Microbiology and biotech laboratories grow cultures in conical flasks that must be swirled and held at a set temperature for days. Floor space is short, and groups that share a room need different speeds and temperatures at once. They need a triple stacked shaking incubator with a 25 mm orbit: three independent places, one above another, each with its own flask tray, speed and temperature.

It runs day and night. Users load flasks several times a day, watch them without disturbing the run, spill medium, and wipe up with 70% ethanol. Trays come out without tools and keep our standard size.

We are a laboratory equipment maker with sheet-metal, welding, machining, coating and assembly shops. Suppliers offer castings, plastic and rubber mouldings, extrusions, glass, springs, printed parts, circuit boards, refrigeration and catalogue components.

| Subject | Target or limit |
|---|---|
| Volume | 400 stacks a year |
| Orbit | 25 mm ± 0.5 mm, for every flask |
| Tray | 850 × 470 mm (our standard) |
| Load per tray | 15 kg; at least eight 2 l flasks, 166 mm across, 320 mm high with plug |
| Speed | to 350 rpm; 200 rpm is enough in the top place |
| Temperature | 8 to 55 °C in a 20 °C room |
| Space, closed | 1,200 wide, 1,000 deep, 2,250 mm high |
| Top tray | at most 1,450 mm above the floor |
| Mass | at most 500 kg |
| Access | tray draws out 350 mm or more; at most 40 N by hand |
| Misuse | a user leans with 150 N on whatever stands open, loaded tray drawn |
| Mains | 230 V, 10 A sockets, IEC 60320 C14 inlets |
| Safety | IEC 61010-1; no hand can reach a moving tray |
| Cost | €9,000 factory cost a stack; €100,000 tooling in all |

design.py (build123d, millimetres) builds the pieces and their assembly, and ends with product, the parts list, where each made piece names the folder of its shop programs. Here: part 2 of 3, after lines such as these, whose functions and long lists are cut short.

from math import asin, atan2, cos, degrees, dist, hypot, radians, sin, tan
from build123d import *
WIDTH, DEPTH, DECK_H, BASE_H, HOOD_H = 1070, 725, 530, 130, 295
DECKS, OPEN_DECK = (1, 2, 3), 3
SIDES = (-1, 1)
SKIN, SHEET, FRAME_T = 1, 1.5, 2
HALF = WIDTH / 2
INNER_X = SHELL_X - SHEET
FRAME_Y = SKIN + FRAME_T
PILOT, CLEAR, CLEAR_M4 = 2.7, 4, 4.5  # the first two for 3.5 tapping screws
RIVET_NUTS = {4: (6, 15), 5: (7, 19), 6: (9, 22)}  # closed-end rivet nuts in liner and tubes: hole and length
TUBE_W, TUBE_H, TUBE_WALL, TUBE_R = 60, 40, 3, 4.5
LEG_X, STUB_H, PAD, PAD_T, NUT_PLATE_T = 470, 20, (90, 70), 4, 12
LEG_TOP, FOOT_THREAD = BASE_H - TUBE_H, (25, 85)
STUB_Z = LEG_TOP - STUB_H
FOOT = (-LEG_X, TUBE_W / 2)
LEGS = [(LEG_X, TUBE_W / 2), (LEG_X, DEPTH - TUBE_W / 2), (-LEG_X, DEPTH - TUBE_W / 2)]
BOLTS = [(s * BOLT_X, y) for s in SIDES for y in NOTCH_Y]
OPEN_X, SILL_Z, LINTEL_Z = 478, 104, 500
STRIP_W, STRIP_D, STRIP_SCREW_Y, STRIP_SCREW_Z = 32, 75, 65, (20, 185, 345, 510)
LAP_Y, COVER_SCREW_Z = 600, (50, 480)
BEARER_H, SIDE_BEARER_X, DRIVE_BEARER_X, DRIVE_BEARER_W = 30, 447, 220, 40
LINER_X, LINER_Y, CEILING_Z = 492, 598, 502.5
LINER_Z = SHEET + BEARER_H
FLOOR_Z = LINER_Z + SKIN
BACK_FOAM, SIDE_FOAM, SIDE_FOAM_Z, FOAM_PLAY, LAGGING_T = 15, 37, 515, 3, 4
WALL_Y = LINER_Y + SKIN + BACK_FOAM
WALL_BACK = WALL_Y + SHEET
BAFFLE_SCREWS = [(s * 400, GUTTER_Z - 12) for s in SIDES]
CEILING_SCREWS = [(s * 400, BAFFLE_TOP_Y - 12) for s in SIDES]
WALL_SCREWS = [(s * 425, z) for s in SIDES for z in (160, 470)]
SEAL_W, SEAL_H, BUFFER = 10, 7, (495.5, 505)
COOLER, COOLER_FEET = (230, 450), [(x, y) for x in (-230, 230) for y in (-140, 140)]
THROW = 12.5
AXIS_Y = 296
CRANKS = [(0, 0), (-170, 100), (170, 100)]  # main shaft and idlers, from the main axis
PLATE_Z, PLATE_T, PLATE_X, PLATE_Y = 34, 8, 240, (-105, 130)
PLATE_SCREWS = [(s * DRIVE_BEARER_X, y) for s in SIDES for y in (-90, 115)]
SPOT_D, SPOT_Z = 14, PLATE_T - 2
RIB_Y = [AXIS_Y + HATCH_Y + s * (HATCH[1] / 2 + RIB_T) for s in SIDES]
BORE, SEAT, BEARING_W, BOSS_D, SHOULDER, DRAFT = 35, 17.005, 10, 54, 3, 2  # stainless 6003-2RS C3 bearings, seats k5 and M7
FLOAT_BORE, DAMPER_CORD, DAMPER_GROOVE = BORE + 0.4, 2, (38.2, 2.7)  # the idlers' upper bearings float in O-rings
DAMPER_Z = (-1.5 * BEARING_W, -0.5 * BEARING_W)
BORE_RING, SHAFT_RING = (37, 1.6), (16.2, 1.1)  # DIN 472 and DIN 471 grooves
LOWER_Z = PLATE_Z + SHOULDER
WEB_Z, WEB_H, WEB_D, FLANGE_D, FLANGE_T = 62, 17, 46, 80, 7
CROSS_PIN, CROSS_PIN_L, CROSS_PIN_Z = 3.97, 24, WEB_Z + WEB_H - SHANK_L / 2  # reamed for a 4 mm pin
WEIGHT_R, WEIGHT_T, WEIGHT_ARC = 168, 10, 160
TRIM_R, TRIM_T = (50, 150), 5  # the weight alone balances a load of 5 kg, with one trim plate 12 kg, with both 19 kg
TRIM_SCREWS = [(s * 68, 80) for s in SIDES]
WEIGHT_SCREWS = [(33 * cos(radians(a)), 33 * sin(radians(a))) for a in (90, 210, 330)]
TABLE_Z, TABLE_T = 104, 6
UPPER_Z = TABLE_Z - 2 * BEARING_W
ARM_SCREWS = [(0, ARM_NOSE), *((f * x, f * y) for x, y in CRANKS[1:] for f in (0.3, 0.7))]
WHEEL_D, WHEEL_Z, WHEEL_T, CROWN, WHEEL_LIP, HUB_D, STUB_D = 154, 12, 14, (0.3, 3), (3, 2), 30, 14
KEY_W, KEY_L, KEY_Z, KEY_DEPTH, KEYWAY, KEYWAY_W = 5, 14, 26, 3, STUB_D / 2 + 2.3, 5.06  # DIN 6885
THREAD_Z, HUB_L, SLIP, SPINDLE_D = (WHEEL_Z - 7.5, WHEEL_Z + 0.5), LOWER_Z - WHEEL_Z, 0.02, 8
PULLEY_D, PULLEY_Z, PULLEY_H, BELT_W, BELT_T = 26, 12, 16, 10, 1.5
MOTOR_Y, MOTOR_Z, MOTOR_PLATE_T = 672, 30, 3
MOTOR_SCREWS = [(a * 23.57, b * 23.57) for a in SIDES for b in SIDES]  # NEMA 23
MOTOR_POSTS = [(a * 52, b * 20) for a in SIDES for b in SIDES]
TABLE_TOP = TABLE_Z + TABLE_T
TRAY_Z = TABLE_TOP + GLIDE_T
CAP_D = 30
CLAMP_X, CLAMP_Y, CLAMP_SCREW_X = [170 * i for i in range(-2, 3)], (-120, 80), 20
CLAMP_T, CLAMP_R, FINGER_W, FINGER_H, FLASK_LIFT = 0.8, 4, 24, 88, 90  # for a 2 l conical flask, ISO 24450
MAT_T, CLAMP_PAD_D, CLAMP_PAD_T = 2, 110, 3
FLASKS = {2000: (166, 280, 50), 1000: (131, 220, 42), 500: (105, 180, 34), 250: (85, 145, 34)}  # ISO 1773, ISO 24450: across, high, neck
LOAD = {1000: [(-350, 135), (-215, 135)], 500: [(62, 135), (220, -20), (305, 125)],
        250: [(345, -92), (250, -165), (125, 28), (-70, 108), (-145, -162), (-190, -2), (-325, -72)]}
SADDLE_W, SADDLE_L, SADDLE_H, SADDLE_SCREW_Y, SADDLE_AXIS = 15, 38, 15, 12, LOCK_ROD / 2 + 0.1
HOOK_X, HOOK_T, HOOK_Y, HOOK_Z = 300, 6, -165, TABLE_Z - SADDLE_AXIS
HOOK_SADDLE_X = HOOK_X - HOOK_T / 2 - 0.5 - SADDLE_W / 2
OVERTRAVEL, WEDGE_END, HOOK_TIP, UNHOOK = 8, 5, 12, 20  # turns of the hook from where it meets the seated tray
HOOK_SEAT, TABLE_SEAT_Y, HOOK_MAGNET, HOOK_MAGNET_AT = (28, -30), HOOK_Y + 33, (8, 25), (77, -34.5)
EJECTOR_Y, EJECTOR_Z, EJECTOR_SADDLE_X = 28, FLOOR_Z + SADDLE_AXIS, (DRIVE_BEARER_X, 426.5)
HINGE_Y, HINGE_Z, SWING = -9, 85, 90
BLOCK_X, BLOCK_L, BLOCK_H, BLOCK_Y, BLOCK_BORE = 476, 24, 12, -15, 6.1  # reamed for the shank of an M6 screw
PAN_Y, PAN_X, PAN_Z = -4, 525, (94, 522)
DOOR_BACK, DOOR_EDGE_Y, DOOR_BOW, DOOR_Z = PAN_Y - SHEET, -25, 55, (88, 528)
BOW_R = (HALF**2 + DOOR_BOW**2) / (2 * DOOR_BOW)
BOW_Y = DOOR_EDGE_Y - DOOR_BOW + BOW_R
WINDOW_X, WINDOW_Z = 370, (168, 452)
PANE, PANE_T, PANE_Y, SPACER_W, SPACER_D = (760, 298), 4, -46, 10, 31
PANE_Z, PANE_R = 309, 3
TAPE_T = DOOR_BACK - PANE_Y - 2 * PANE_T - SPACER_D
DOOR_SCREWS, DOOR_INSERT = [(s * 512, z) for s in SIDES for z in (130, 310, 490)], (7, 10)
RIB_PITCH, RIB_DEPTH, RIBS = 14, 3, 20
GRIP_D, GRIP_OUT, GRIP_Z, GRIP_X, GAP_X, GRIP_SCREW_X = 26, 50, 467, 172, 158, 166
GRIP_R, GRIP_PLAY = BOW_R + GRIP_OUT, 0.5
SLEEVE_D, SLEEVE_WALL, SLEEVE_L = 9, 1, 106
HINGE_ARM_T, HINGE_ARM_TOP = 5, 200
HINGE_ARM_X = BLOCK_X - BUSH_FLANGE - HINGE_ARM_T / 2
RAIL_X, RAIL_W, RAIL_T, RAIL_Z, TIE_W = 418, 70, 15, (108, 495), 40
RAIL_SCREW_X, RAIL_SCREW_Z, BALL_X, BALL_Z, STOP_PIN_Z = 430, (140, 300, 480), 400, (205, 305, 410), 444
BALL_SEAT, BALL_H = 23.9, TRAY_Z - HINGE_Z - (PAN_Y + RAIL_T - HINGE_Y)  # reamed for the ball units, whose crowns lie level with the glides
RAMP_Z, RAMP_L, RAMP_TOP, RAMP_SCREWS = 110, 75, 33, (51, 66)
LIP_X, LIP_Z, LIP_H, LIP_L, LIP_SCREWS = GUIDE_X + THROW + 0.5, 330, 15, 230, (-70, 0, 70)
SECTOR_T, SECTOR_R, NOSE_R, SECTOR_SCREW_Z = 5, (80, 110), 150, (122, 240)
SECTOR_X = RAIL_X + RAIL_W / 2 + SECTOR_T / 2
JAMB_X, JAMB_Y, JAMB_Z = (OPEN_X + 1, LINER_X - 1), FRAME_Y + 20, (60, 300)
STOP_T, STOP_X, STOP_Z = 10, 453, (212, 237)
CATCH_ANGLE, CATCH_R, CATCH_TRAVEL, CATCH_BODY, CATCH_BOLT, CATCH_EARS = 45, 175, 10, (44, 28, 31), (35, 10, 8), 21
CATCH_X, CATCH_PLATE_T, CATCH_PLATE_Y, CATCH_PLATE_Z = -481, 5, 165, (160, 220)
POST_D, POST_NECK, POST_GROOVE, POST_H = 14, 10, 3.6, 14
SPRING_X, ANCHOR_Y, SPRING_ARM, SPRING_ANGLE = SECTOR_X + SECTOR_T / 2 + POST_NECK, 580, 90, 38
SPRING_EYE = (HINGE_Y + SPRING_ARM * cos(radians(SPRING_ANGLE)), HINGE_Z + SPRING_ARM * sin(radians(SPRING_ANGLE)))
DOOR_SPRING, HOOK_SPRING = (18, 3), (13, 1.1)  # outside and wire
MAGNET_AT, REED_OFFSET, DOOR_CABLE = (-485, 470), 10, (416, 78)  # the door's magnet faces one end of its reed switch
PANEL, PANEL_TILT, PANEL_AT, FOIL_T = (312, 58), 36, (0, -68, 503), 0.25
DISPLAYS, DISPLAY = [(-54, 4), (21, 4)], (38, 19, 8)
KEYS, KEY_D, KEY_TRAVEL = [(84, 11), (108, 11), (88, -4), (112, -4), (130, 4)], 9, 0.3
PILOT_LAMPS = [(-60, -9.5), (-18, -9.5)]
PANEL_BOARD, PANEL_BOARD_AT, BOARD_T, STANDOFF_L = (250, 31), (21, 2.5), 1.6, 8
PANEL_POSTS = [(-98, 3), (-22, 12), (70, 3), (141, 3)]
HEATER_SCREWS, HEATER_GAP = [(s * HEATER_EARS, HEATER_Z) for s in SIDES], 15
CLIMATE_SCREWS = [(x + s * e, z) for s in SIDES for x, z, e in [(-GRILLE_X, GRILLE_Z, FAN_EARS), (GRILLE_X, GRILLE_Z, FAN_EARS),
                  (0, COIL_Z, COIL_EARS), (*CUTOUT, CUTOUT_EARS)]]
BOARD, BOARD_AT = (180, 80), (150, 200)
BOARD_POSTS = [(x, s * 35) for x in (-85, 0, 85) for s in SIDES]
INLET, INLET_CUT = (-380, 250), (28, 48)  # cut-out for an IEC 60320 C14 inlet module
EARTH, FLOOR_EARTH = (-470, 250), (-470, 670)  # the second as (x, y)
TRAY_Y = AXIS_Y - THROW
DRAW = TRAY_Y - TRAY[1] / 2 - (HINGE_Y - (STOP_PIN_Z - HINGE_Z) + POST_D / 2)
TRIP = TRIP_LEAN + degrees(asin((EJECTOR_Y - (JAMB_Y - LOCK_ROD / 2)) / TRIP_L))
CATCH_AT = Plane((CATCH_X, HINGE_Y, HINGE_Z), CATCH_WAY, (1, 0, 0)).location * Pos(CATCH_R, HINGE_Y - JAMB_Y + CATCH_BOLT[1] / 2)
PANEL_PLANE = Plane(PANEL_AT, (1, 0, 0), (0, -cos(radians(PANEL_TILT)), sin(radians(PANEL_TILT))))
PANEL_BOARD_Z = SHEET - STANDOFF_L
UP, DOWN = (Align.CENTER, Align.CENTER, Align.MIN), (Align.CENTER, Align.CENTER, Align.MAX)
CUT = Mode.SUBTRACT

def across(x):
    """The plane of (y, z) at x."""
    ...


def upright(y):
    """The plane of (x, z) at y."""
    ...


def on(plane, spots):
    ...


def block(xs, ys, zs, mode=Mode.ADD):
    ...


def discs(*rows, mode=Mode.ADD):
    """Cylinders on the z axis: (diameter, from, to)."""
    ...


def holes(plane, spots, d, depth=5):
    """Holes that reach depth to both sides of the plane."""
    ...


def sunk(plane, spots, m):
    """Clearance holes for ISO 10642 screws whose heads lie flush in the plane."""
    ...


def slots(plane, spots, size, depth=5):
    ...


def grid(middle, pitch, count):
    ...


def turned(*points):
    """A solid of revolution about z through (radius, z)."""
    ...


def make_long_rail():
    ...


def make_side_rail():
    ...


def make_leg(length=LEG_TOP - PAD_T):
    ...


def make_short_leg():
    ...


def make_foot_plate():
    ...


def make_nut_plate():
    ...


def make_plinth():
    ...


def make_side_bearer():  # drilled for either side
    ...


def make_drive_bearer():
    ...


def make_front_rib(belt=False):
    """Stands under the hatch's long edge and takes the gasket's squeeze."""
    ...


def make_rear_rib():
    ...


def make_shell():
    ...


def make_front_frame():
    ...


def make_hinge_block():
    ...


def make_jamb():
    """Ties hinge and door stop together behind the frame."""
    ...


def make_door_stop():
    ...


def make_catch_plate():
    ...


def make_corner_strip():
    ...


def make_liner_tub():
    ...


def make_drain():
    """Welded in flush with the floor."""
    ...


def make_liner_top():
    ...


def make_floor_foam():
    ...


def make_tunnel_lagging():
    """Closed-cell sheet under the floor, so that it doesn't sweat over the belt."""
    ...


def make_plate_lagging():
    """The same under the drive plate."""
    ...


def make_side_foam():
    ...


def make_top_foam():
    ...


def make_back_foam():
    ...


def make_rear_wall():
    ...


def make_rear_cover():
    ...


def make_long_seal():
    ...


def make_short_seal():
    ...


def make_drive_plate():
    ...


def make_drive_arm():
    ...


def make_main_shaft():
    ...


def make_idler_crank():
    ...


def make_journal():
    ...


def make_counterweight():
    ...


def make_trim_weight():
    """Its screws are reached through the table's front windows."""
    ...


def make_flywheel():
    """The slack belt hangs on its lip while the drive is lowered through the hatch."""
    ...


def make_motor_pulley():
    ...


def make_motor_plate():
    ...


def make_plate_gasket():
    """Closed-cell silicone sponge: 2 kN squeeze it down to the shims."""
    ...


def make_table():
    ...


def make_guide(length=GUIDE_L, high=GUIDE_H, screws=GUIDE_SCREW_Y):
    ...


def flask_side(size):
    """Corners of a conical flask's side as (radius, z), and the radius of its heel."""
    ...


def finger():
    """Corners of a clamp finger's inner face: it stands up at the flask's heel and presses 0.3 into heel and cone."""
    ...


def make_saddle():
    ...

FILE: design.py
def make_post():
    """Holds a spring's hook in its neck, or stops the tray."""
    with BuildPart() as post:
        discs((POST_D, 0, POST_NECK - POST_GROOVE / 2), (POST_D - 4, 0, POST_H), (POST_D, POST_NECK + POST_GROOVE / 2, POST_H))
        discs((5.5, 0, POST_H), mode=CUT)
    return post.part


# Door

def bowed(section, x0, x1, mode=Mode.ADD):
    """Sweeps a section in (out, z) along the door's bow from x0 to x1; out is measured from its face."""
    start, end = (degrees(asin(x / BOW_R)) for x in (x0, x1))
    place = Pos(0, BOW_Y) * Rot(0, 0, start - 90) * Pos(BOW_R, 0) * Rot(90, 0, 0)
    revolve(section.moved(place).faces(), Axis((0, BOW_Y, 0), (0, 0, 1)), end - start, mode=mode)


def pocket(xs, zs, y, mode=CUT):
    """A drafted hollow from the moulding's back, with the given sizes at its floor y."""
    with BuildSketch(upright(y)) as floor:
        with Locations((sum(xs) / 2, sum(zs) / 2)):
            RectangleRounded(abs(xs[1] - xs[0]), zs[1] - zs[0], 3)
    extrude(floor.sketch, y - DOOR_BACK, taper=-1, mode=mode)


def make_door_moulding():
    low, top = DOOR_Z
    crest = (GRIP_OUT + GRIP_D / 2 * cos(radians(45)), GRIP_Z + GRIP_D / 2 * sin(radians(45)))
    with BuildSketch() as profile:
        with BuildLine():
            Polyline(crest, (crest[0] - (top - crest[1]), top), (-100, top), (-100, low), (0, low), (0, WINDOW_Z[1]), (GRIP_OUT, GRIP_Z - GRIP_D / 2))
            ThreePointArc((GRIP_OUT, GRIP_Z - GRIP_D / 2), (GRIP_OUT + GRIP_D / 2, GRIP_Z), crest)
        make_face()
    with BuildSketch() as ribs:
        with Locations(*((0, WINDOW_Z[0] + i * RIB_PITCH) for i in range(RIBS))):
            Polygon((1, 0), (1, RIB_PITCH), (-0.5, RIB_PITCH), (-0.5, RIB_PITCH - 2), (-RIB_DEPTH, RIB_PITCH - 4), (-0.5, 0), align=None)
    with BuildSketch() as seat:
        with Locations((GRIP_OUT - GRIP_D / 2, WINDOW_Z[1])):
            Rectangle(2 * GRIP_D, GRIP_Z + GRIP_D / 2 + 1 - WINDOW_Z[1], align=Align.MIN)
    with BuildPart() as door:
        bowed(profile.sketch, -HALF - 30, HALF + 30)
        block((-HALF, HALF), (-200, DOOR_BACK), (0, DECK_H), Mode.INTERSECT)
        for x0, x1 in ((-HALF - 10, -WINDOW_X - 6), (WINDOW_X + 6, HALF + 10)):
            bowed(ribs.sketch, x0, x1, CUT)
        bowed(seat.sketch, -GRIP_X, GRIP_X, CUT)
        with BuildSketch(across(-GAP_X)):  # room for fingers behind the grip, and the panel's slope
            a, b = (PANEL_PLANE.from_local_coords((0, v)) for v in (40, -PANEL[1] / 2 - 2))
            Polygon((a.Y, a.Z), (-200, a.Z), (-200, WINDOW_Z[1]), (b.Y, WINDOW_Z[1]), (b.Y, b.Z), align=None)
        extrude(amount=2 * GAP_X, mode=CUT)
        block((-WINDOW_X, WINDOW_X), (-100, 0), WINDOW_Z, CUT)
        pocket((-PANE[0] / 2 - 2, PANE[0] / 2 + 2), (PANE_Z - PANE[1] / 2 - 2, PANE_Z + PANE[1] / 2 + 2), PANE_Y)
        block((PANEL_BOARD_AT[0] - PANEL_BOARD[0] / 2 - 3, PANEL_BOARD_AT[0] + PANEL_BOARD[0] / 2 + 3), (-100, 0), (487, 519), CUT)
        block((-HALF, HALF), (2 * HINGE_Y, 0), (low, PAN_Z[0]), CUT)  # clears the hinges
        pocket((140, RAIL_SCREW_X), (494, 506), DOOR_BACK - 8)  # cable way
        for s in SIDES:
            pocket((s * 410, s * 442), (low + 3, 510), DOOR_BACK - 8)  # screw heads and cable
            pocket((s * (HINGE_ARM_X - 6), s * (HINGE_ARM_X + 6)), (low + 3, HINGE_ARM_TOP + 4), 2 * HINGE_Y)
        holes(upright(0), [(s * GRIP_SCREW_X, GRIP_Z) for s in SIDES], SLEEVE_D + 0.2, 150)
        holes(upright(DOOR_BACK), [MAGNET_AT], 10.2, 3)
        holes(upright(DOOR_BACK), DOOR_SCREWS, DOOR_INSERT[0] + 0.2, DOOR_INSERT[1])
    return door.part


def make_door_panel():
    with BuildPart() as panel:
        with BuildSketch(upright(PAN_Y)):
            with Locations((0, sum(PAN_Z) / 2)):
                RectangleRounded(2 * PAN_X, PAN_Z[1] - PAN_Z[0], 5)
            with Locations((0, sum(WINDOW_Z) / 2)):
                RectangleRounded(2 * WINDOW_X, WINDOW_Z[1] - WINDOW_Z[0], 3, mode=CUT)
        extrude(amount=SHEET)
        holes(upright(PAN_Y), [(s * RAIL_SCREW_X, z) for s in SIDES for z in RAIL_SCREW_Z] + [(s * GRIP_SCREW_X, GRIP_Z) for s in SIDES], 6.6)
        holes(upright(PAN_Y), DOOR_SCREWS, CLEAR_M4)
    return panel.part


def make_window_tape():
    """Closed-cell glazing tape that seals the inner pane to the door panel."""
    with BuildPart() as tape:
        with BuildSketch():
            RectangleRounded(*PANE, PANE_R)
            with Locations((0, sum(WINDOW_Z) / 2 - PANE_Z)):
                RectangleRounded(2 * WINDOW_X, WINDOW_Z[1] - WINDOW_Z[0], 3, mode=CUT)
        extrude(amount=TAPE_T)
    return tape.part


def make_hinge_arm():
    with BuildPart() as arm:
        with BuildSketch(across(-HINGE_ARM_T / 2)):
            with Locations((DOOR_BACK - HINGE_Y, 0)):
                Rectangle(12, HINGE_ARM_TOP - HINGE_Z, align=(Align.MAX, Align.MIN))
            Circle(8.5)
            Circle(4, mode=CUT)
        extrude(amount=HINGE_ARM_T)
    return arm.part


def make_sector():
    """About the hinge. Its nose meets the catch halfway (left), trips the ejector (right) and then meets the door stop."""
    face, back = HINGE_Y - JAMB_Y, PAN_Y - HINGE_Y
    low, high = (z - HINGE_Z + 10 * s for z, s in zip(SECTOR_SCREW_Z, SIDES))
    with BuildPart() as sector:
        with BuildSketch(across(-SECTOR_T / 2)):
            Circle(SECTOR_R[1])
            Circle(SECTOR_R[0], mode=CUT)
            with Locations((back, face)):
                Rectangle(200, 200, align=Align.MIN, mode=Mode.INTERSECT)
            with Locations((SECTOR_R[0] - 10, face)):
                Rectangle(NOSE_R, 14, align=(Align.MIN, Align.MAX))
            Circle(NOSE_R, mode=Mode.INTERSECT)
            Polygon((back, low), (back + RAIL_T, low), (back + 2 * RAIL_T, SECTOR_R[0] + 12), (back + RAIL_T, SECTOR_R[1] + 8), (back + RAIL_T, high), (back, high), align=None)
        extrude(amount=SECTOR_T)
        holes(Plane.YZ, [(back + RAIL_T / 2, z - HINGE_Z) for z in SECTOR_SCREW_Z], 6.6)
        holes(Plane.YZ, [(SPRING_EYE[0] - HINGE_Y, SPRING_EYE[1] - HINGE_Z)], 5)
    return sector.part


def make_door_rail(s):
    with BuildPart() as rail:
        block((s * (RAIL_X - RAIL_W / 2), s * (RAIL_X + RAIL_W / 2)), (PAN_Y, PAN_Y + RAIL_T), RAIL_Z)
        top = upright(PAN_Y + RAIL_T)
        holes(top, [(s * RAIL_SCREW_X, z) for z in RAIL_SCREW_Z], 6, RAIL_T)
        holes(top, [(s * BALL_X, STOP_PIN_Z)], 5, RAIL_T)
        holes(top, [(s * BALL_X, z) for z in BALL_Z], BALL_SEAT, RAIL_T)
        holes(top, [(s * LIP_X, LIP_Z + z) for z in LIP_SCREWS] + [(s * BALL_X, RAMP_Z + z) for z in RAMP_SCREWS], 4, RAIL_T)
        holes(across(s * (RAIL_X + RAIL_W / 2)), [(PAN_Y + RAIL_T / 2, z) for z in SECTOR_SCREW_Z], 6, 14)
    return rail.part


def make_left_rail():
    return make_door_rail(-1)


def make_right_rail():
    return make_door_rail(1)


def make_rail_lip():
    """Keeps the drawn tray over the balls, wherever the table has stopped."""
    return make_guide(LIP_L, LIP_H, LIP_SCREWS)


def make_ramp():
    """Lifts the front edge of a tray that sags under its load on to the balls."""
    high = BALL_H - 0.5
    with BuildPart() as ramp:
        with BuildSketch(across(-SADDLE_W / 2)):
            Polygon((0, 0), (RAMP_L, 0), (RAMP_L, high), (RAMP_L - RAMP_TOP, high), (0, 1.5), align=None)
        extrude(amount=SADDLE_W)
        sunk(Plane.XY.offset(high), [(0, y) for y in RAMP_SCREWS], 4)
    return ramp.part


def make_rail_tie():
    x = RAIL_X - RAIL_W / 2 - 0.5
    with BuildPart() as tie:
        block((-x, x), (PAN_Y, PAN_Y + RAIL_T), (RAIL_Z[1] - TIE_W, RAIL_Z[1]))
        holes(upright(PAN_Y), [(s * GRIP_SCREW_X, GRIP_Z) for s in SIDES], 6.6, RAIL_T)
    return tie.part


def make_grip():
    with BuildSketch() as section:
        with Locations((GRIP_OUT, GRIP_Z)):
            Circle(GRIP_D / 2)
    with BuildPart() as grip:
        bowed(section.sketch, GRIP_PLAY - GRIP_X, GRIP_X - GRIP_PLAY)
        holes(upright(BOW_Y - (GRIP_R**2 - GRIP_SCREW_X**2) ** 0.5 + GRIP_D / 2), [(s * GRIP_SCREW_X, GRIP_Z) for s in SIDES], 6, 19)
    return grip.part


def make_grip_sleeve():
    """Carries the grip screw's pull through the moulding."""
    return make_ring(SLEEVE_D - 2 * SLEEVE_WALL, SLEEVE_D, SLEEVE_L)


def make_pane():
    with BuildPart() as pane:
        with BuildSketch():
            RectangleRounded(*PANE, PANE_R)
        extrude(amount=PANE_T)
    return pane.part


def make_spacer(length):
    with BuildPart() as spacer:
        Box(length, SPACER_W, SPACER_D, align=UP)
    return spacer.part


def make_long_spacer():
    return make_spacer(PANE[0])


def make_short_spacer():
    return make_spacer(PANE[1] - 2 * SPACER_W)


def make_panel_foil(t=FOIL_T):
    """Self-adhesive; it closes the panel over keys, displays and lamps."""
    with BuildPart() as foil:
        with BuildSketch():
            RectangleRounded(*PANEL, 2)
        extrude(amount=t)
    return foil.part


def make_control_panel():
    with BuildPart() as panel:
        add(make_panel_foil(SHEET))
        slots(Plane.XY, DISPLAYS, (DISPLAY[0] + 1, DISPLAY[1] + 1))
        holes(Plane.XY, KEYS, KEY_D + 0.6)
        holes(Plane.XY, PILOT_LAMPS, 3)
        holes(Plane.XY, PANEL_POSTS, 4.2)
    return panel.part


def make_board(size, middle, posts):
    with BuildPart() as board:
        with BuildSketch():
            with Locations(middle):
                Rectangle(*size)
        extrude(amount=BOARD_T)
        holes(Plane.XY, posts, 3.2)
    return board.part


def make_panel_board():
    return make_board(PANEL_BOARD, PANEL_BOARD_AT, PANEL_POSTS)


def make_control_board():
    return make_board(BOARD, (0, 0), BOARD_POSTS)


# Springs

def tilt(y, z, angle):
    """A turn about the line along x through (y, z)."""
    return Pos(0, y, z) * Rot(angle, 0, 0) * Pos(0, -y, -z)


def door_spring_ends(opened, s=1):
    eye = tilt(HINGE_Y, HINGE_Z, SWING * opened) * Pos(s * SPRING_X, *SPRING_EYE)
    return Vector(s * SPRING_X, ANCHOR_Y, FLOOR_Z + POST_NECK), eye.position


def hook_spring_ends(opened, s=1):
    y = TRAY_Y + HOOK_Y
    seat = tilt(y, HOOK_Z, UNHOOK * opened) * Pos(s * HOOK_X, y + HOOK_SEAT[0], HOOK_Z + HOOK_SEAT[1] + 1.2)
    return seat.position, Vector(s * HOOK_X, TRAY_Y + TABLE_SEAT_Y, TABLE_Z - 1)


def make_spring(outer, wire, ends):
    with BuildPart() as spring:
        length = (ends[1] - ends[0]).length
        discs((outer, 0, length))
        discs((outer - 2 * wire, 0, length), mode=CUT)
    return spring.part


def make_door_spring(opened=False):
    return make_spring(*DOOR_SPRING, door_spring_ends(opened))


def make_hook_spring(opened=False):
    return make_spring(*HOOK_SPRING, hook_spring_ends(opened))


# Bought parts

def make_standard(name):
    """Screws bear on z = 0 with the shank downward; nuts, pins and clinch parts stand on it."""
    kind, size = name.split()
    m, length = map(float, (size.strip("M") + "x0").split("x")[:2])
    with BuildPart() as part:
        if kind in ("ISO4017", "ISO4032", "ISO4035", "ISO7040"):
            with BuildSketch():
                RegularPolygon({4: 7, 6: 10, 12: 18}[m] / 2, 6, major_radius=False)
            extrude(amount=m * {"ISO4017": 0.66, "ISO4032": 0.84, "ISO4035": 0.5, "ISO7040": 0.87}[kind])
        if kind in ("ISO7380", "ISO7045", "TAPPING"):
            high = m * (0.55 if kind == "ISO7380" else 0.82)
            turned((0, 0), (0.94 * m, 0), (0.94 * m, high - 0.35 * m), (0.55 * m, high), (0, high))
        if kind == "ISO10642":
            turned((0, 0), (0, -0.62 * m), (m / 2, -0.62 * m), (1.12 * m, 0))
        discs(*{"ISO4762": [(1.5 * m + 1, 0, m)], "ISO7040": [(9, 0, 7)], "CLINCH": [(8.7, -0.9, 0), (11, 0, 4)], "STANDOFF": [({3: 4.2, 4: 7.1}.get(m), 0, length)]}.get(kind, []))
        if kind in ("ISO4032", "ISO4035", "ISO7040", "CLINCH", "STANDOFF"):
            discs((m, -1, 40), mode=CUT)
        else:
            discs((m, 0, length if kind in ("STUD", "ISO2338", "MAGNET") else -length))
    return part.part


def make_ring(inner, outer, width):
    with BuildPart() as ring:
        discs((outer, 0, width))
        discs((inner, 0, width), mode=CUT)
    return ring.part


def make_circlip(inner, outer, width):
    with BuildPart() as clip:
        add(make_ring(inner, outer, width))
        block((0, outer), (-1.5, 1.5), (0, width), CUT)
    return clip.part


def make_flanged(d, length, flange, high, bore):
    """A bush or grommet: its flange lies on z = 0."""
    with BuildPart() as bush:
        discs((d, -length, 0), (flange, 0, high))
        discs((bore, -length, high), mode=CUT)
    return bush.part


def make_rivet_nut(m):
    d, length = RIVET_NUTS[m]
    with BuildPart() as nut:
        discs((d, -length, 0))
        discs((m, 2 - length, 0), mode=CUT)
    return nut.part


def make_cap():
    """Plugs the table's hole over a bearing."""
    with BuildPart() as cap:
        discs((CAP_D, -4, 0), (CAP_D + 4, 0, 1.5))
        discs((CAP_D - 3, -4, 0), mode=CUT)
    return cap.part


def make_damper_ring():
    with BuildPart() as ring:
        Torus((BORE + DAMPER_CORD) / 2, DAMPER_CORD / 2)
    return ring.part


def make_levelling_foot():
    with BuildPart() as foot:
        turned((0, 0), (35, 0), (35, 9), (28, 17), (9, FOOT_THREAD[0]), *((6, z) for z in FOOT_THREAD), (0, FOOT_THREAD[1]))
    return foot.part


def make_cooler():
    with BuildPart() as cooler:
        block((-250, 250), (-160, 160), (0, 3))
        holes(Plane.XY, COOLER_FEET, 7)
        block((150, 210), (-155, 155), (3, 250))  # condenser
        with Locations((115, 0, 128)):
            Cylinder(115, 70, rotation=(0, 90, 0))  # fan
        with Locations((-110, 0, 3)):
            Cylinder(90, 180, align=UP)  # compressor
        fillet(cooler.edges().filter_by(GeomType.CIRCLE).filter_by(lambda e: abs(e.radius - 90) < 0.1).sort_by(Axis.Z)[-1], 50)
    return cooler.part


def make_motor():
    with BuildPart() as motor:
        with BuildSketch():
            RectangleRounded(57, 57, 4)
        extrude(amount=110)
        discs((38.1, -1.6, 0))
        discs((SPINDLE_D + 0.1, -2, 30), mode=CUT)
        holes(Plane.XY, MOTOR_SCREWS, 4, 9)
    return motor.part


def make_motor_shaft():
    with BuildPart() as shaft:
        discs((SPINDLE_D, -21, 29.9))
    return shaft.part


def make_belt():
    span = MOTOR_Y - AXIS_Y
    lean = asin((WHEEL_D - PULLEY_D) / 2 / span)
    with BuildPart() as belt:
        with BuildSketch():
            for out, mode in ((BELT_T, Mode.ADD), (0, CUT)):
                a, b = (Vector(r * cos(lean), y + r * sin(lean)) for r, y in ((WHEEL_D / 2 + out, 0), (PULLEY_D / 2 + out, span)))
                with BuildLine():
                    ThreePointArc(a, (0, -WHEEL_D / 2 - out), (-a.X, a.Y))
                    ThreePointArc(b, (0, span + PULLEY_D / 2 + out), (-b.X, b.Y))
                    mirror(Line(a, b), Plane.YZ)
                make_face(mode=mode)
        extrude(amount=BELT_W)
    return belt.part


def make_shaft_key():
    with BuildPart() as key:
        with BuildSketch(across(STUB_D / 2 - KEY_DEPTH)):
            SlotOverall(KEY_L, KEY_W, rotation=90)
        extrude(amount=KEY_W)
    return key.part


def make_ball_unit():
    with BuildPart() as unit:
        discs((24, -11.5, 0), (31, 0, 2.8))
        with Locations((0, 0, BALL_H - 7.5)):
            Sphere(7.5)
    return unit.part


def catch_bolt_z(play=0):
    return [-SECTOR_X - CATCH_X + s * (CATCH_BOLT[2] / 2 + play) for s in SIDES]


def make_catch_solenoid():
    with BuildPart() as solenoid:
        Box(*CATCH_BODY, align=UP)
        Box(20, 2 * CATCH_EARS + 14, 3, align=UP)
        holes(Plane.XY, [(0, s * CATCH_EARS) for s in SIDES], 5.5)
        block((-CATCH_BOLT[0], CATCH_TRAVEL), [s * (CATCH_BOLT[1] / 2 + 0.1) for s in SIDES], catch_bolt_z(0.1), CUT)
    return solenoid.part


def make_catch_bolt():
    """Sprung out, it holds the door half open until the table stands. The closing door passes its bevel; with the power off a finger pushes it back."""
    (length, w, t), z = CATCH_BOLT, catch_bolt_z()[0]
    with BuildPart() as bolt:
        with BuildSketch(Plane.XY.offset(z)):
            Polygon((-length, -w / 2), (0, -w / 2), (0, w / 2), (w - length, w / 2), (-length, 1 - w / 2), align=None)
        extrude(amount=t)
    return bolt.part


def make_unit(size, ears, fins=0, growth=0):
    """An electric or climate unit with a strap for two screws, slotted if it grows with heat."""
    with BuildPart() as unit:
        Box(*size, align=UP)
        Box(2 * ears + 12, min(size[1], 24), 1, align=UP)
        holes(Plane.XY, [(-ears, 0), (ears, 0)], CLEAR_M4)
        if growth:
            slots(Plane.XY, [(-ears, 0), (ears, 0)], (CLEAR_M4 + growth, CLEAR_M4))
        if fins:
            slots(Plane.XY.offset(size[2]), grid((0, 0), (size[0] / (fins + 1), 0), (fins, 1)), (size[0] / fins / 2, size[1] - 6), size[2] / 2)
    return unit.part


def make_inlet():
    """Snaps into the cover at z = 0: a spring catch at each end grips behind the sheet."""
    with BuildPart() as inlet:
        Box(INLET_CUT[0] - 0.3, INLET_CUT[1] - 0.3, 28, align=DOWN)
        Box(INLET_CUT[0] + 4, INLET_CUT[1] + 4, 3, align=UP)
        with BuildSketch(across(-4)):
            y = INLET_CUT[1] / 2
            Polygon((y + 0.5, -SKIN), (-y - 0.5, -SKIN), (0.2 - y, -6), (y - 0.2, -6), align=None)
        extrude(amount=8)
        for s in SIDES:
            block((-5, 5), (s * (y - 2.5), s * (y - 1.2)), (0, -14), CUT)
            for x in (-5, 4):
                block((x, x + 1), (s * (y - 2.5), s * (y + 1)), (0, -14), CUT)
    return inlet.part


def make_sensor():
    """Its probe stands in the chamber's air, between the two intake grilles."""
    with BuildPart() as sensor:
        Box(24, 28, 6, align=UP)
        discs((7.4, -4, 0), (4, 0, 26))
    return sensor.part


def make_lamp():
    with BuildPart() as lamp:
        turned((0, 0), (15, 0), (15, 4), (10, 16), (0, 18))
    return lamp.part


def make_cable_clip():
    with BuildPart() as clip:
        Box(18, 18, 12, align=DOWN)
        holes(upright(0), [(0, -6)], 6, 9)
    return clip.part


def make_block(*size):
    with BuildPart() as part:
        Box(*size, align=UP)
    return part.part


def make_key_switch():
    with BuildPart() as switch:
        Box(6, 6, 3.5, align=UP)
        discs((3.6, 2.5, 3.5), mode=CUT)
    return switch.part


def make_key():
    with BuildPart() as key:
        discs((3.5, 2.5 + KEY_TRAVEL, 5), (KEY_D, 5, STANDOFF_L))
    return key.part


def make_flask(size):
    side, heel = flask_side(size)
    with BuildPart() as flask:
        with BuildSketch(Plane.XZ) as half:
            for wall, mode in ((0, Mode.ADD), (2, CUT)):
                with BuildLine():
                    outline = FilletPolyline((0, 3 + wall), (30, 3 + wall) if size > 500 else (12, 3 + wall), (side[0][0] / 2.5, wall), (side[0][0] - 1.4 * wall, wall),
                                             *((r - wall, z) for r, z in side[1:]), radius=[1, 1, heel - wall, 20 + wall])
                    Polyline(outline @ 1, (0, side[2][1]), outline @ 0)
                make_face(mode=mode)
        revolve(half.sketch, Axis.Z)
    return flask.part


def make_stopper(size):
    neck = FLASKS[size][2]
    head = 0.7 if size == 2000 else 0.54
    with BuildPart() as stopper:
        discs((neck - 3.6, -0.8 * neck, 0), (2 * head * neck, 0, 0.7 * neck))
        fillet(stopper.edges().sort_by(Axis.Z)[-1], 5)
    return stopper.part


def make_girdle():
    """A garter spring in the crook of the clamp's fingers."""
    r, z = finger()[2]
    with BuildPart() as girdle:
        with Locations((0, 0, z)):
            Torus(hypot(r + CLAMP_T + 0.3, FINGER_W / 2) + 2, 2)
    return girdle.part


MADE = {  # name: material, finish
    **dict.fromkeys(["Long rail", "Side rail", "Leg", "Short leg", "Foot plate", "Nut plate"], ("mild steel S235", "#4a4845 paint")),
    **dict.fromkeys(["Plinth", "Shell", "Rear wall"], ("steel DC01", "#f0eeea paint")),
    **dict.fromkeys(["Side bearer", "Drive bearer", "Front rib", "Rear rib"], ("mild steel S235", "#f0eeea paint")),
    **dict.fromkeys(["Front frame", "Hinge block"], ("stainless steel 304", "#f0eeea paint")),
    **dict.fromkeys(["Corner strip", "Rear cover", "Hood floor", "Hood cover", "Left hood side", "Right hood side"], ("steel DC01", "#c3c5c9 paint")),
    **dict.fromkeys(["Liner tub", "Liner top", "Baffle", "Jamb", "Door stop", "Door panel", "Grip sleeve", "Hinge arm", "Sector", "Hook", "Hook shaft", "Ejector", "Tray handle",
                     "Catch plate", "Duct end", "Drain", "Vent tube"], ("stainless steel 304", "stainless steel")),
    **dict.fromkeys(["Door spring", "Open door spring", "Hook spring", "Open hook spring"], ("stainless spring steel 301", "stainless steel")),
    **dict.fromkeys(["Post", "Cone", "Main shaft", "Idler crank", "Journal"], ("stainless steel 303", "stainless steel")),
    **dict.fromkeys(["Floor foam", "Side foam", "Top foam", "Back foam"], ("foam", "#e6d9a8 plastic")),
    **dict.fromkeys(["Tunnel lagging", "Plate lagging", "Window tape"], ("foam", "black rubber")),
    **dict.fromkeys(["Long seal", "Short seal"], ("silicone", "white plastic")),
    "Plate gasket": ("foam", "white plastic"),  # silicone sponge
    **dict.fromkeys(["Drive plate", "Drive arm"], ("aluminium A356", "#b9bcc0 paint")),
    **dict.fromkeys(["Counterweight", "Trim weight"], ("mild steel S235", "#b9bcc0 paint")),
    **dict.fromkeys(["Flywheel", "Motor plate"], ("mild steel S235", "zinc steel")),
    **dict.fromkeys(["Table", "Tray"], ("aluminium 5052-H32", "aluminium")),
    **dict.fromkeys(["Left rail", "Right rail", "Rail tie"], ("aluminium 6063-T6", "black anodised aluminium")),
    **dict.fromkeys(["Guide", "Saddle", "Rail lip", "Ramp"], ("acetal (POM)", "black plastic")),
    **dict.fromkeys(["Long spacer", "Short spacer"], ("rubber EPDM", "black rubber")),  # with desiccant and a vapour barrier
    **dict.fromkeys(["Panel board", "Control board"], ("FR4", "green plastic")),
    "Door moulding": ("foam", "#f0eeea plastic"),  # rigid polyurethane with an integral skin
    "Pane": ("soda-lime glass", "clear"), "Grip": ("aluminium 6063-T6", "#f58220 paint"), "Control panel": ("aluminium 5052-H32", "#a4a5a8 paint"),
    "Motor pulley": ("aluminium 6061-T6", "aluminium"), "Flask clamp": ("stainless spring steel 301", "stainless steel"), "Mat": ("silicone", "#3c6e4f plastic"),
    "Glide": ("PTFE", "white plastic"), "Clamp pad": ("rubber EPDM", "black rubber"), "Panel foil": ("PET", "clear"),
}
STANDARD = {  # machine screws and nuts on drive, table and door go in with threadlocker
    **dict.fromkeys(["Strip screw", "Cover screw", "Hood screw", "Unit screw"], "TAPPING 3.5x9.5"),
    **dict.fromkeys(["Climate screw", "Baffle screw", "Door screw"], "ISO7380 M4x10"),
    "Wall screw": "ISO7380 M4x25", "Heater screw": "ISO7380 M4x25", "Buffer": "FOOT 10x5", "Lock nut": "ISO4035 M12", "Base bolt": "ISO4017 M6x16",
    "Stack bolt": "ISO4017 M6x12", "Stack nut": "CLINCH M6", "Cooler stud": "STUD M6x15", "Cooler nut": "ISO7040 M6", "Plate screw": "ISO4762 M6x25",
    "Cross pin": "ISO2338 4x24", "Weight screw": "ISO10642 M5x16", "Shaft nut": "ISO4035 M12", "Motor post": "STANDOFF M4x30", "Post screw": "ISO4762 M4x10",
    "Motor screw": "ISO7380 M4x10", "Set screw": "ISO4026 M4x8", "Table screw": "ISO10642 M6x16", "Guide screw": "ISO10642 M4x16", "Cone screw": "ISO7380 M5x20",
    "Saddle screw": "ISO4762 M5x20", "Floor screw": "ISO4762 M5x30", "Spring seat": "ISO4762 M4x5", "Handle screw": "ISO10642 M4x12", "Clamp screw": "ISO7380 M4x5",
    "Hinge pin": "ISO4762 M6x45", "Pin screw": "ISO7380 M5x20", "Rail screw": "ISO7380 M6x12", "Sector screw": "ISO7380 M6x16", "Grip screw": "ISO4762 M6x140",
    "Magnet": "MAGNET 10x3", "Panel standoff": "STANDOFF M3x8", "Panel screw": "ISO7045 M3x6", "Board standoff": "STANDOFF M3x8", "Board screw": "ISO7045 M3x6",
    "Earth stud": "STUD M4x12", "Earth nut": "ISO4032 M4", "Hinge nut": "ISO7040 M6", "Trim screw": "ISO10642 M5x20", "Glide screw": "ISO10642 M4x10",
    "Lip screw": "ISO10642 M4x25", "Ramp screw": "ISO10642 M4x16", "Catch screw": "ISO4762 M5x8", "Hook magnet": "MAGNET {}x{}".format(*HOOK_MAGNET),
}
MOTOR, SWITCH = "brushless motor NEMA 23 24 V 130 W 3000 rpm with driver, brake input and speed output", "tact switch 6 x 6 with round cap, 2.6 N"
CATCH, REED = "solenoid latch 24 V 4 W IP65, continuous duty, sprung bevelled bolt, stroke 10", "reed switch 24 V IP67, closes at 1.8 mT and opens at 1, adhesive"
BOUGHT = {  # name: what is ordered, finish, grams
    "Levelling foot": ("levelling foot M12 x 60, base 70", "black plastic", 150),
    "Cooler": ("condensing unit R513A (non-flammable) 230 V 350 W with fan, drier and low-pressure switch", "black paint", 17000),
    "Motor": (MOTOR, "black paint", 1100), "Motor shaft": (MOTOR, "steel", 20), "Belt": ("endless flat belt 10 x 1.5 x 1050", "black rubber", 25),
    "Shaft key": ("parallel key DIN 6885 A 5x5x14", "steel", 3),
    "Bore clip": ("circlip DIN 472 35x1.5", "stainless steel", 4), "Shaft clip": ("circlip DIN 471 17x1", "stainless steel", 1),
    "Hinge bush": ("flanged plain bush 6 x 8 x 5", "#505050 plastic", 1), "Ball unit": ("press-in ball transfer unit, ball 15, body 24", "stainless steel", 40),
    "Fan": ("cross-flow fan 24 V 8 W IP55", "#303030 paint", 450), "Coil": ("finned evaporator coil 690 x 70 x 42", "#404040 paint", 1100),
    "Heater": ("finned heater 230 V 750 W", "#404040 paint", 700), "Cut-out": ("thermal cut-out 90 C 250 V 10 A, manual reset", "black plastic", 10),
    "Sensor": ("Pt1000 air temperature sensor, flanged", "black plastic", 15), "Lamp": ("LED spot lamp 24 V 2 W IP67, adhesive", "warm white", 25),
    "Door switch": (REED, "black plastic", 5), "Supply": ("enclosed power supply 230 V to 24 V 200 W", "aluminium", 600),
    "Relay": ("solid state relay 230 V 10 A with finger guard", "black plastic", 90), "Valve": ("solenoid valve 24 V 8 W with capillary", "brass", 250),
    "Inlet": ("IEC 60320 C14 inlet with switch and 10 A fuse, snap-in", "black plastic", 30),
    "Bushing": ("silicone wall bushing 24", "black rubber", 8),  # potted with silicone once the leads are through
    "Cable grommet": ("rubber grommet 8 for a 4 mm cable", "black rubber", 1), "Cable clip": ("adhesive cable clip 6", "white plastic", 2),
    "Display": ("three-digit LED display 0.56 in, red", "#c8321e plastic", 6), "Key switch": (SWITCH, "black plastic", 1), "Key": (SWITCH, "#8c8683 plastic", 1),
    "Heater spacer": ("steatite spacer 4.5 x 10 x 15", "white", 3), "Bearing cap": ("polyethylene hole plug 30", "black plastic", 2),
    "Wall spacer": ("nylon spacer 4.5 x 10 x 15", "white plastic", 1), "Earth washer": ("toothed lock washer DIN 6798 M4", "stainless steel", 0.2),
    **{f"Rivet nut M{m}": (f"closed-end rivet nut M{m}, thin sealing head", "stainless steel", m - 2) for m in RIVET_NUTS}, "Shim": ("shim ring DIN 988 6x12x1.5", "stainless steel", 1),
    "Girdle": ("garter spring 4 x 380", "stainless steel", 12), "Door insert": ("threaded insert M4 x 10, for bonding", "stainless steel", 2),
    "Catch solenoid": (CATCH, "stainless steel", 170), "Catch bolt": (CATCH, "stainless steel", 20), "Hook switch": (REED, "black plastic", 5),
    "Table switch": (REED, "black plastic", 5),
    "Vibration sensor": ("three-axis accelerometer 2 g, digital, 6 x 6 x 2", "black plastic", 0.2),
    "Damper ring": (f"ORING {BORE}x{DAMPER_CORD}", "black rubber", 0.5), "Friction washer": ("NYLON M6", "white plastic", 0.2),
    "Disc spring": ("pair of disc springs DIN 2093 A 12.5 x 6.2 x 0.7", "stainless steel", 1),
}

# Assembly

COPIES, BODIES = {}, {"cabinet": []}
X, Y, Z = Vector(1, 0, 0), Vector(0, 1, 0), Vector(0, 0, 1)
CRANK_BODIES = ("shaft", "left idler", "right idler")
SHUT = [deck for deck in DECKS if deck != OPEN_DECK]
BASE, HOOD = 0, len(DECKS) + 1


def pose(body, deck):
    opened = deck == OPEN_DECK
    level = Pos(0, 0, BASE_H + (deck - 1) * DECK_H if deck else 0)
    return level * {"door": tilt(HINGE_Y, HINGE_Z, SWING * opened),
                    "ejector": Pos(0, EJECTOR_Y, EJECTOR_Z) * Rot(TRIP * opened, 0, 0),
                    "hooks": Pos(0, TRAY_Y + HOOK_Y, HOOK_Z) * Rot(UNHOOK * opened, 0, 0),
                    "table": Pos(0, TRAY_Y), "tray": Pos(0, TRAY_Y - DRAW * opened, TRAY_Z), "motor": Pos(0, MOTOR_Y),
                    **{name: Pos(x, AXIS_Y + y) for name, (x, y) in zip(CRANK_BODIES, CRANKS)}}.get(body, Pos())


LOOSE = {"Flask 250 ml-2": "flask", "Stopper 250 ml-2": "flask", "Flask 2000 ml-8": "clamped flask", "Stopper 2000 ml-8": "clamped flask",
         **{f"Key-{i}": f"key {i}" for i in range(1, len(DECKS) * len(KEYS) + 1)}}


def fit(name, bodies, piece=None, places=(Pos(),), decks=DECKS):
    """The copies of a piece, at each place on each of the bodies in each deck; notes their names."""
    piece = piece or make_standard(STANDARD[name])
    for deck in decks:
        for body in [bodies] if isinstance(bodies, str) else bodies:
            for place in places:
                copy = f"{name}-{sum(len(v) for (_, n), v in COPIES.items() if n == name) + 1}"
                COPIES.setdefault((deck, name), []).append(copy)
                BODIES.setdefault(LOOSE.get(copy) or (body if body == "cabinet" else f"{body} {deck}"), []).append(copy)
                yield piece.moved(pose(body, deck) * place)


def facing(way, points):
    return [Plane(p, z_dir=way).location for p in points]


def outward(x, spots):
    """Places at (y, z) on both sides, facing out."""
    return [place for s in SIDES for place in facing(s * X, [(s * x, y, z) for y, z in spots])]


def level(z, spots, at=(0, 0)):
    return [Pos(at[0] + x, at[1] + y, z) for x, y in spots]


def behind(y, spots):
    """Places at (x, z) that face the rear."""
    return [Plane((x, y, z), -X, Y).location for x, z in spots]


def between(a, b):
    return Plane(a, z_dir=b - a).location


if __name__ == "__main__":
    half_turn = Pos(0, DEPTH) * Rot(0, 0, 180)
    front_rail = Plane((HALF, TUBE_W / 2, LEG_TOP + TUBE_H / 2), -Y, -X).location
    right_rail = Plane((HALF - TUBE_W / 2, DEPTH, LEG_TOP + TUBE_H / 2), X, -Y).location
    seal_y = SKIN - SEAL_H / 2
    main = (0, AXIS_Y)
    lower, upper = (LOWER_Z, LOWER_Z + BEARING_W), (UPPER_Z, UPPER_Z + BEARING_W)
    panel, panel_board = PANEL_PLANE.location, PANEL_PLANE.offset(PANEL_BOARD_Z)
    glazing = upright(PANE_Y + PANE_T + SPACER_D).location * Pos(0, PANE_Z)
    clamps = [(x, CLAMP_Y[0]) for x in CLAMP_X]
    flasks = {size: (clamps, CLAMP_T + CLAMP_PAD_T, SHUT) if size == 2000 else (LOAD[size], MAT_T, [OPEN_DECK]) for size in FLASKS}
    ware = lambda name, size, piece, up: fit(f"{name} {size} ml", "tray", piece, level(flasks[size][1] + up, flasks[size][0]), flasks[size][2])
    inner, outer = make_ring(17, 22.8, BEARING_W), make_ring(23.2, BORE, BEARING_W)
    shaft_clip, saddle, post = make_circlip(SHAFT_RING[0], 21.5, 1), make_saddle(), make_post()
    hook_saddles, floor_saddles = [(s * HOOK_SADDLE_X, HOOK_Y) for s in SIDES], [(x, EJECTOR_Y) for x in EJECTOR_SADDLE_X]
    door_posts = behind(PAN_Y + RAIL_T, [(s * BALL_X, STOP_PIN_Z) for s in SIDES]) + outward(SECTOR_X + SECTOR_T / 2, [SPRING_EYE])
    anchors = level(FLOOR_Z, [(s * SPRING_X, ANCHOR_Y) for s in SIDES])
    screws_of = lambda saddles, z: [(x, y + s * SADDLE_SCREW_Y, z) for x, y in saddles for s in SIDES]
    ceiling = lambda z: facing(-Z, [(x, y, z) for x, y in CEILING_SCREWS])
    hinged = lambda x: [place for s in SIDES for place in facing(-s * X, [(s * x, HINGE_Y, HINGE_Z)])]
    arm_face, rail_face = HINGE_ARM_X - HINGE_ARM_T / 2, PAN_Y + RAIL_T
    mains = [*DECKS, HOOD]
    earths = [(Pos(FLOOR_EARTH), SHEET), (*on(upright(DEPTH), [EARTH]), SKIN), (*behind(WALL_Y, [EARTH]), SHEET)]  # in floor, cover and wall; the hood has no wall
    earthed = lambda name, piece, up: [copy for d in mains for copy in fit(name, "cabinet", piece, [p * Pos(0, 0, up(t)) for p, t in earths[:2 if d == HOOD else 3]], [d])]
    assembly = Compound(children=[
        *fit("Long rail", "cabinet", make_long_rail(), [front_rail, half_turn * front_rail], [BASE]),  # Long rail
        *fit("Side rail", "cabinet", make_side_rail(), [half_turn * right_rail, right_rail], [BASE]),  # Side rail
        *fit("Leg", "cabinet", make_leg(), level(PAD_T, LEGS), [BASE]),  # Leg
        *fit("Foot plate", "cabinet", make_foot_plate(), level(0, LEGS), [BASE]),  # Foot plate

        *fit("Short leg", "cabinet", make_short_leg(), level(STUB_Z, [FOOT]), [BASE]),  # Short leg
        *fit("Nut plate", "cabinet", make_nut_plate(), level(STUB_Z - NUT_PLATE_T, [FOOT]), [BASE]),  # Nut plate
        *fit("Levelling foot", "cabinet", make_levelling_foot(), level(0, [FOOT]), [BASE]),  # Levelling foot
        *fit("Lock nut", "cabinet", None, level(STUB_Z - NUT_PLATE_T - 6, [FOOT]), [BASE]),  # Lock nut
        *fit("Plinth", "cabinet", make_plinth()),  # Plinth
        *fit("Side bearer", "cabinet", make_side_bearer(), [Pos(s * SIDE_BEARER_X, 0, SHEET + BEARER_H / 2) for s in SIDES]),  # Side bearer
        *fit("Drive bearer", "cabinet", make_drive_bearer(), [Pos(s * DRIVE_BEARER_X, 0, SHEET + BEARER_H / 2) for s in SIDES]),  # Drive bearer
        *fit("Front rib", "cabinet", make_front_rib(), [Pos(0, RIB_Y[0], SHEET)]),  # Front rib
        *fit("Rear rib", "cabinet", make_rear_rib(), [Pos(0, RIB_Y[1], SHEET)]),  # Rear rib
        *fit("Rivet nut M6", "cabinet", make_rivet_nut(6), level(BASE_H, BOLTS), [BASE]),  # Rivet nut M6
        *fit("Rivet nut M6", "cabinet", make_rivet_nut(6), level(LINER_Z, PLATE_SCREWS, main)),  # Rivet nut M6
        *fit("Rivet nut M5", "cabinet", make_rivet_nut(5), facing(Z, screws_of(floor_saddles, FLOOR_Z)) + anchors),  # Rivet nut M5
        *fit("Rivet nut M4", "cabinet", make_rivet_nut(4), on(upright(LINER_Y), CLIMATE_SCREWS + HEATER_SCREWS + BAFFLE_SCREWS) + behind(LINER_Y + SKIN, WALL_SCREWS) + ceiling(CEILING_Z)),  # Rivet nut M4
        *fit("Liner tub", "cabinet", make_liner_tub()),  # Liner tub
        *fit("Liner top", "cabinet", make_liner_top()),  # Liner top
        *fit("Front frame", "cabinet", make_front_frame()),  # Front frame
        *fit("Hinge block", "cabinet", make_hinge_block(), [Pos(s * (BLOCK_X + BLOCK_L / 2), HINGE_Y, HINGE_Z) for s in SIDES]),  # Hinge block
        *fit("Jamb", "cabinet", make_jamb(), [Pos(s * sum(JAMB_X) / 2, (FRAME_Y + JAMB_Y) / 2, sum(JAMB_Z) / 2) for s in SIDES]),  # Jamb
        *fit("Door stop", "cabinet", make_door_stop(), [Pos(s * (STOP_X + JAMB_X[0]) / 2, JAMB_Y - STOP_T / 2, sum(STOP_Z) / 2) for s in SIDES]),  # Door stop
        *fit("Catch plate", "cabinet", make_catch_plate()),  # Catch plate
        *fit("Catch solenoid", "cabinet", make_catch_solenoid(), [CATCH_AT]),  # Catch solenoid
        *fit("Catch bolt", "catch", make_catch_bolt(), [CATCH_AT]),  # Catch bolt
        *fit("Catch screw", "cabinet", None, [CATCH_AT * Pos(0, s * CATCH_EARS, 3) for s in SIDES]),  # Catch screw
        *fit("Shell", "cabinet", make_shell()),  # Shell
        *fit("Stack nut", "cabinet", None, facing(-Z, [(x, y, DECK_H - SHEET) for x, y in BOLTS])),  # Stack nut
        *fit("Base bolt", "cabinet", None, level(SHEET, BOLTS), mains[:1]),  # Base bolt
        *fit("Stack bolt", "cabinet", None, level(SHEET, BOLTS), mains[1:]),  # Stack bolt
        *fit("Floor foam", "cabinet", make_floor_foam(), [Pos(s * (SIDE_BEARER_X + DRIVE_BEARER_X - (TUBE_W - DRIVE_BEARER_W) / 2) / 2, (FRAME_Y + LINER_Y) / 2, SHEET) for s in SIDES]),  # Floor foam
        *fit("Tunnel lagging", "cabinet", make_tunnel_lagging(), [Pos(0, 0, LINER_Z - LAGGING_T)]),  # Tunnel lagging
        *fit("Plate lagging", "cabinet", make_plate_lagging(), level(PLATE_Z - LAGGING_T, [main])),  # Plate lagging
        *fit("Side foam", "cabinet", make_side_foam(), [Pos(-INNER_X, 0), Pos(INNER_X - SIDE_FOAM, 0)]),  # Side foam
        *fit("Top foam", "cabinet", make_top_foam()),  # Top foam
        *fit("Back foam", "cabinet", make_back_foam()),  # Back foam
        *fit("Rear wall", "cabinet", make_rear_wall()),  # Rear wall
        *fit("Wall spacer", "cabinet", make_ring(CLEAR_M4, 10, BACK_FOAM), on(upright(WALL_Y), WALL_SCREWS)),  # Wall spacer
        *fit("Wall screw", "cabinet", None, behind(WALL_BACK, WALL_SCREWS)),  # Wall screw
        *fit("Rear cover", "cabinet", make_rear_cover()),  # Rear cover
        *fit("Cover screw", "cabinet", None, outward(HALF, [(LAP_Y, z) for z in COVER_SCREW_Z])),  # Cover screw
        *fit("Corner strip", "cabinet", make_corner_strip(), [Pos(0, 0, DECK_H / 2) * Rot(0, turn, 0) for turn in (180, 0)]),  # Corner strip
        *fit("Strip screw", "cabinet", None, outward(HALF, [(STRIP_SCREW_Y, z) for z in STRIP_SCREW_Z])),  # Strip screw
        *fit("Long seal", "cabinet", make_long_seal(), [Plane((s * (OPEN_X + SEAL_W), seal_y, z + s * SEAL_W / 2), s * Z, -s * X).location for s, z in zip(SIDES, (SILL_Z, LINTEL_Z))]),  # Long seal
        *fit("Short seal", "cabinet", make_short_seal(), [Plane((s * (OPEN_X + SEAL_W / 2), seal_y, z - s * SEAL_W), s * X, s * Z).location for s, z in zip(SIDES, (LINTEL_Z, SILL_Z))]),  # Short seal
        *fit("Buffer", "cabinet", None, behind(SKIN, [(s * BUFFER[0], BUFFER[1]) for s in SIDES])),  # Buffer
        *fit("Cable grommet", "cabinet", make_flanged(8, 5, 12, 2, 4), on(upright(SKIN), [DOOR_CABLE])),  # Cable grommet
        *fit("Drain", "cabinet", make_drain()),  # Drain
        *fit("Plate gasket", "cabinet", make_plate_gasket(), level(FLOOR_Z, [main])),  # Plate gasket
        *fit("Shim", "cabinet", make_ring(6.1, 12, PLATE_Z - FLOOR_Z), level(FLOOR_Z, PLATE_SCREWS, main)),  # Shim
        *fit("Drive plate", "cabinet", make_drive_plate(), level(PLATE_Z, [main])),  # Drive plate
        *fit("Plate screw", "cabinet", None, level(PLATE_Z + SPOT_Z, PLATE_SCREWS, main)),  # Plate screw
        *fit("Lower outer ring", "cabinet", outer, [Pos(x, AXIS_Y + y, z) for x, y in CRANKS for z in lower]),  # Lower outer ring
        *fit("Lower inner ring", CRANK_BODIES, inner, [Pos(0, 0, z) for z in lower]),  # Lower inner ring
        *fit("Bore clip", "cabinet", make_circlip(30, BORE_RING[0], 1.5), level(LOWER_Z + 2 * BEARING_W, CRANKS, main)),  # Bore clip
        *fit("Main shaft", "shaft", make_main_shaft()),  # Main shaft
        *fit("Idler crank", CRANK_BODIES[1:], make_idler_crank()),  # Idler crank
        *fit("Journal", CRANK_BODIES, make_journal(), [Pos(0, -THROW)]),  # Journal
        *fit("Cross pin", CRANK_BODIES, None, behind(-WEB_D / 2, [(0, CROSS_PIN_Z)])),  # Cross pin
        *fit("Shaft clip", CRANK_BODIES[1:], shaft_clip, [Pos(0, 0, LOWER_Z - 1)]),  # Shaft clip
        *fit("Shaft clip", CRANK_BODIES, shaft_clip, [Pos(0, -THROW, TABLE_Z)]),  # Shaft clip
        *fit("Counterweight", "shaft", make_counterweight(), [Pos(0, 0, WEB_Z + FLANGE_T)]),  # Counterweight
        *fit("Weight screw", "shaft", None, level(WEB_Z + FLANGE_T + WEIGHT_T, WEIGHT_SCREWS)),  # Weight screw
        *fit("Trim weight", "shaft", make_trim_weight(), [Pos(0, 0, WEB_Z + WEB_H + i * TRIM_T) for i in (0, 1)]),  # Trim weight
        *fit("Trim screw", "shaft", None, level(WEB_Z + WEB_H + 2 * TRIM_T, TRIM_SCREWS)),  # Trim screw
        *fit("Shaft key", "shaft", make_shaft_key(), [Pos(0, 0, KEY_Z)]),  # Shaft key
        *fit("Flywheel", "shaft", make_flywheel(), [Pos(0, 0, WHEEL_Z)]),  # Flywheel
        *fit("Shaft nut", "shaft", None, [Pos(0, 0, WHEEL_Z - 6)]),  # Shaft nut
        *fit("Belt", "cabinet", make_belt(), level(PULLEY_Z + (PULLEY_H - BELT_W) / 2, [main])),  # Belt
        *fit("Motor post", "cabinet", None, level(0, MOTOR_POSTS, (0, MOTOR_Y))),  # Motor post
        *fit("Motor plate", "cabinet", make_motor_plate(), [Pos(0, MOTOR_Y, MOTOR_Z)]),  # Motor plate
        *fit("Post screw", "cabinet", None, level(MOTOR_Z + MOTOR_PLATE_T, MOTOR_POSTS, (0, MOTOR_Y))),  # Post screw
        *fit("Motor", "cabinet", make_motor(), [Pos(0, MOTOR_Y, MOTOR_Z + MOTOR_PLATE_T)]),  # Motor
        *fit("Motor shaft", "motor", make_motor_shaft(), [Pos(0, 0, MOTOR_Z + MOTOR_PLATE_T)]),  # Motor shaft
        *fit("Motor screw", "cabinet", None, facing(-Z, [(x, MOTOR_Y + y, MOTOR_Z) for x, y in MOTOR_SCREWS])),  # Motor screw
        *fit("Motor pulley", "motor", make_motor_pulley(), [Pos(0, 0, PULLEY_Z)]),  # Motor pulley
        *fit("Set screw", "motor", None, facing(X, [(12, 0, PULLEY_Z + PULLEY_H / 2)])),  # Set screw
        *fit("Drive arm", "table", make_drive_arm(), [Pos(0, 0, TABLE_Z)]),  # Drive arm
        *fit("Damper ring", "table", make_damper_ring(), [Pos(x, y, TABLE_Z + z) for x, y in CRANKS[1:] for z in DAMPER_Z]),  # Damper ring
        *fit("Upper outer ring", "table", outer, [Pos(x, y, z) for x, y in CRANKS for z in upper]),  # Upper outer ring
        *fit("Upper inner ring", CRANK_BODIES, inner, [Pos(0, -THROW, z) for z in upper]),  # Upper inner ring
        *fit("Table", "table", make_table(), [Pos(0, 0, TABLE_Z)]),  # Table
        *fit("Table screw", "table", None, level(TABLE_TOP, ARM_SCREWS)),  # Table screw
        *fit("Bearing cap", "table", make_cap(), level(TABLE_TOP, CRANKS)),  # Bearing cap
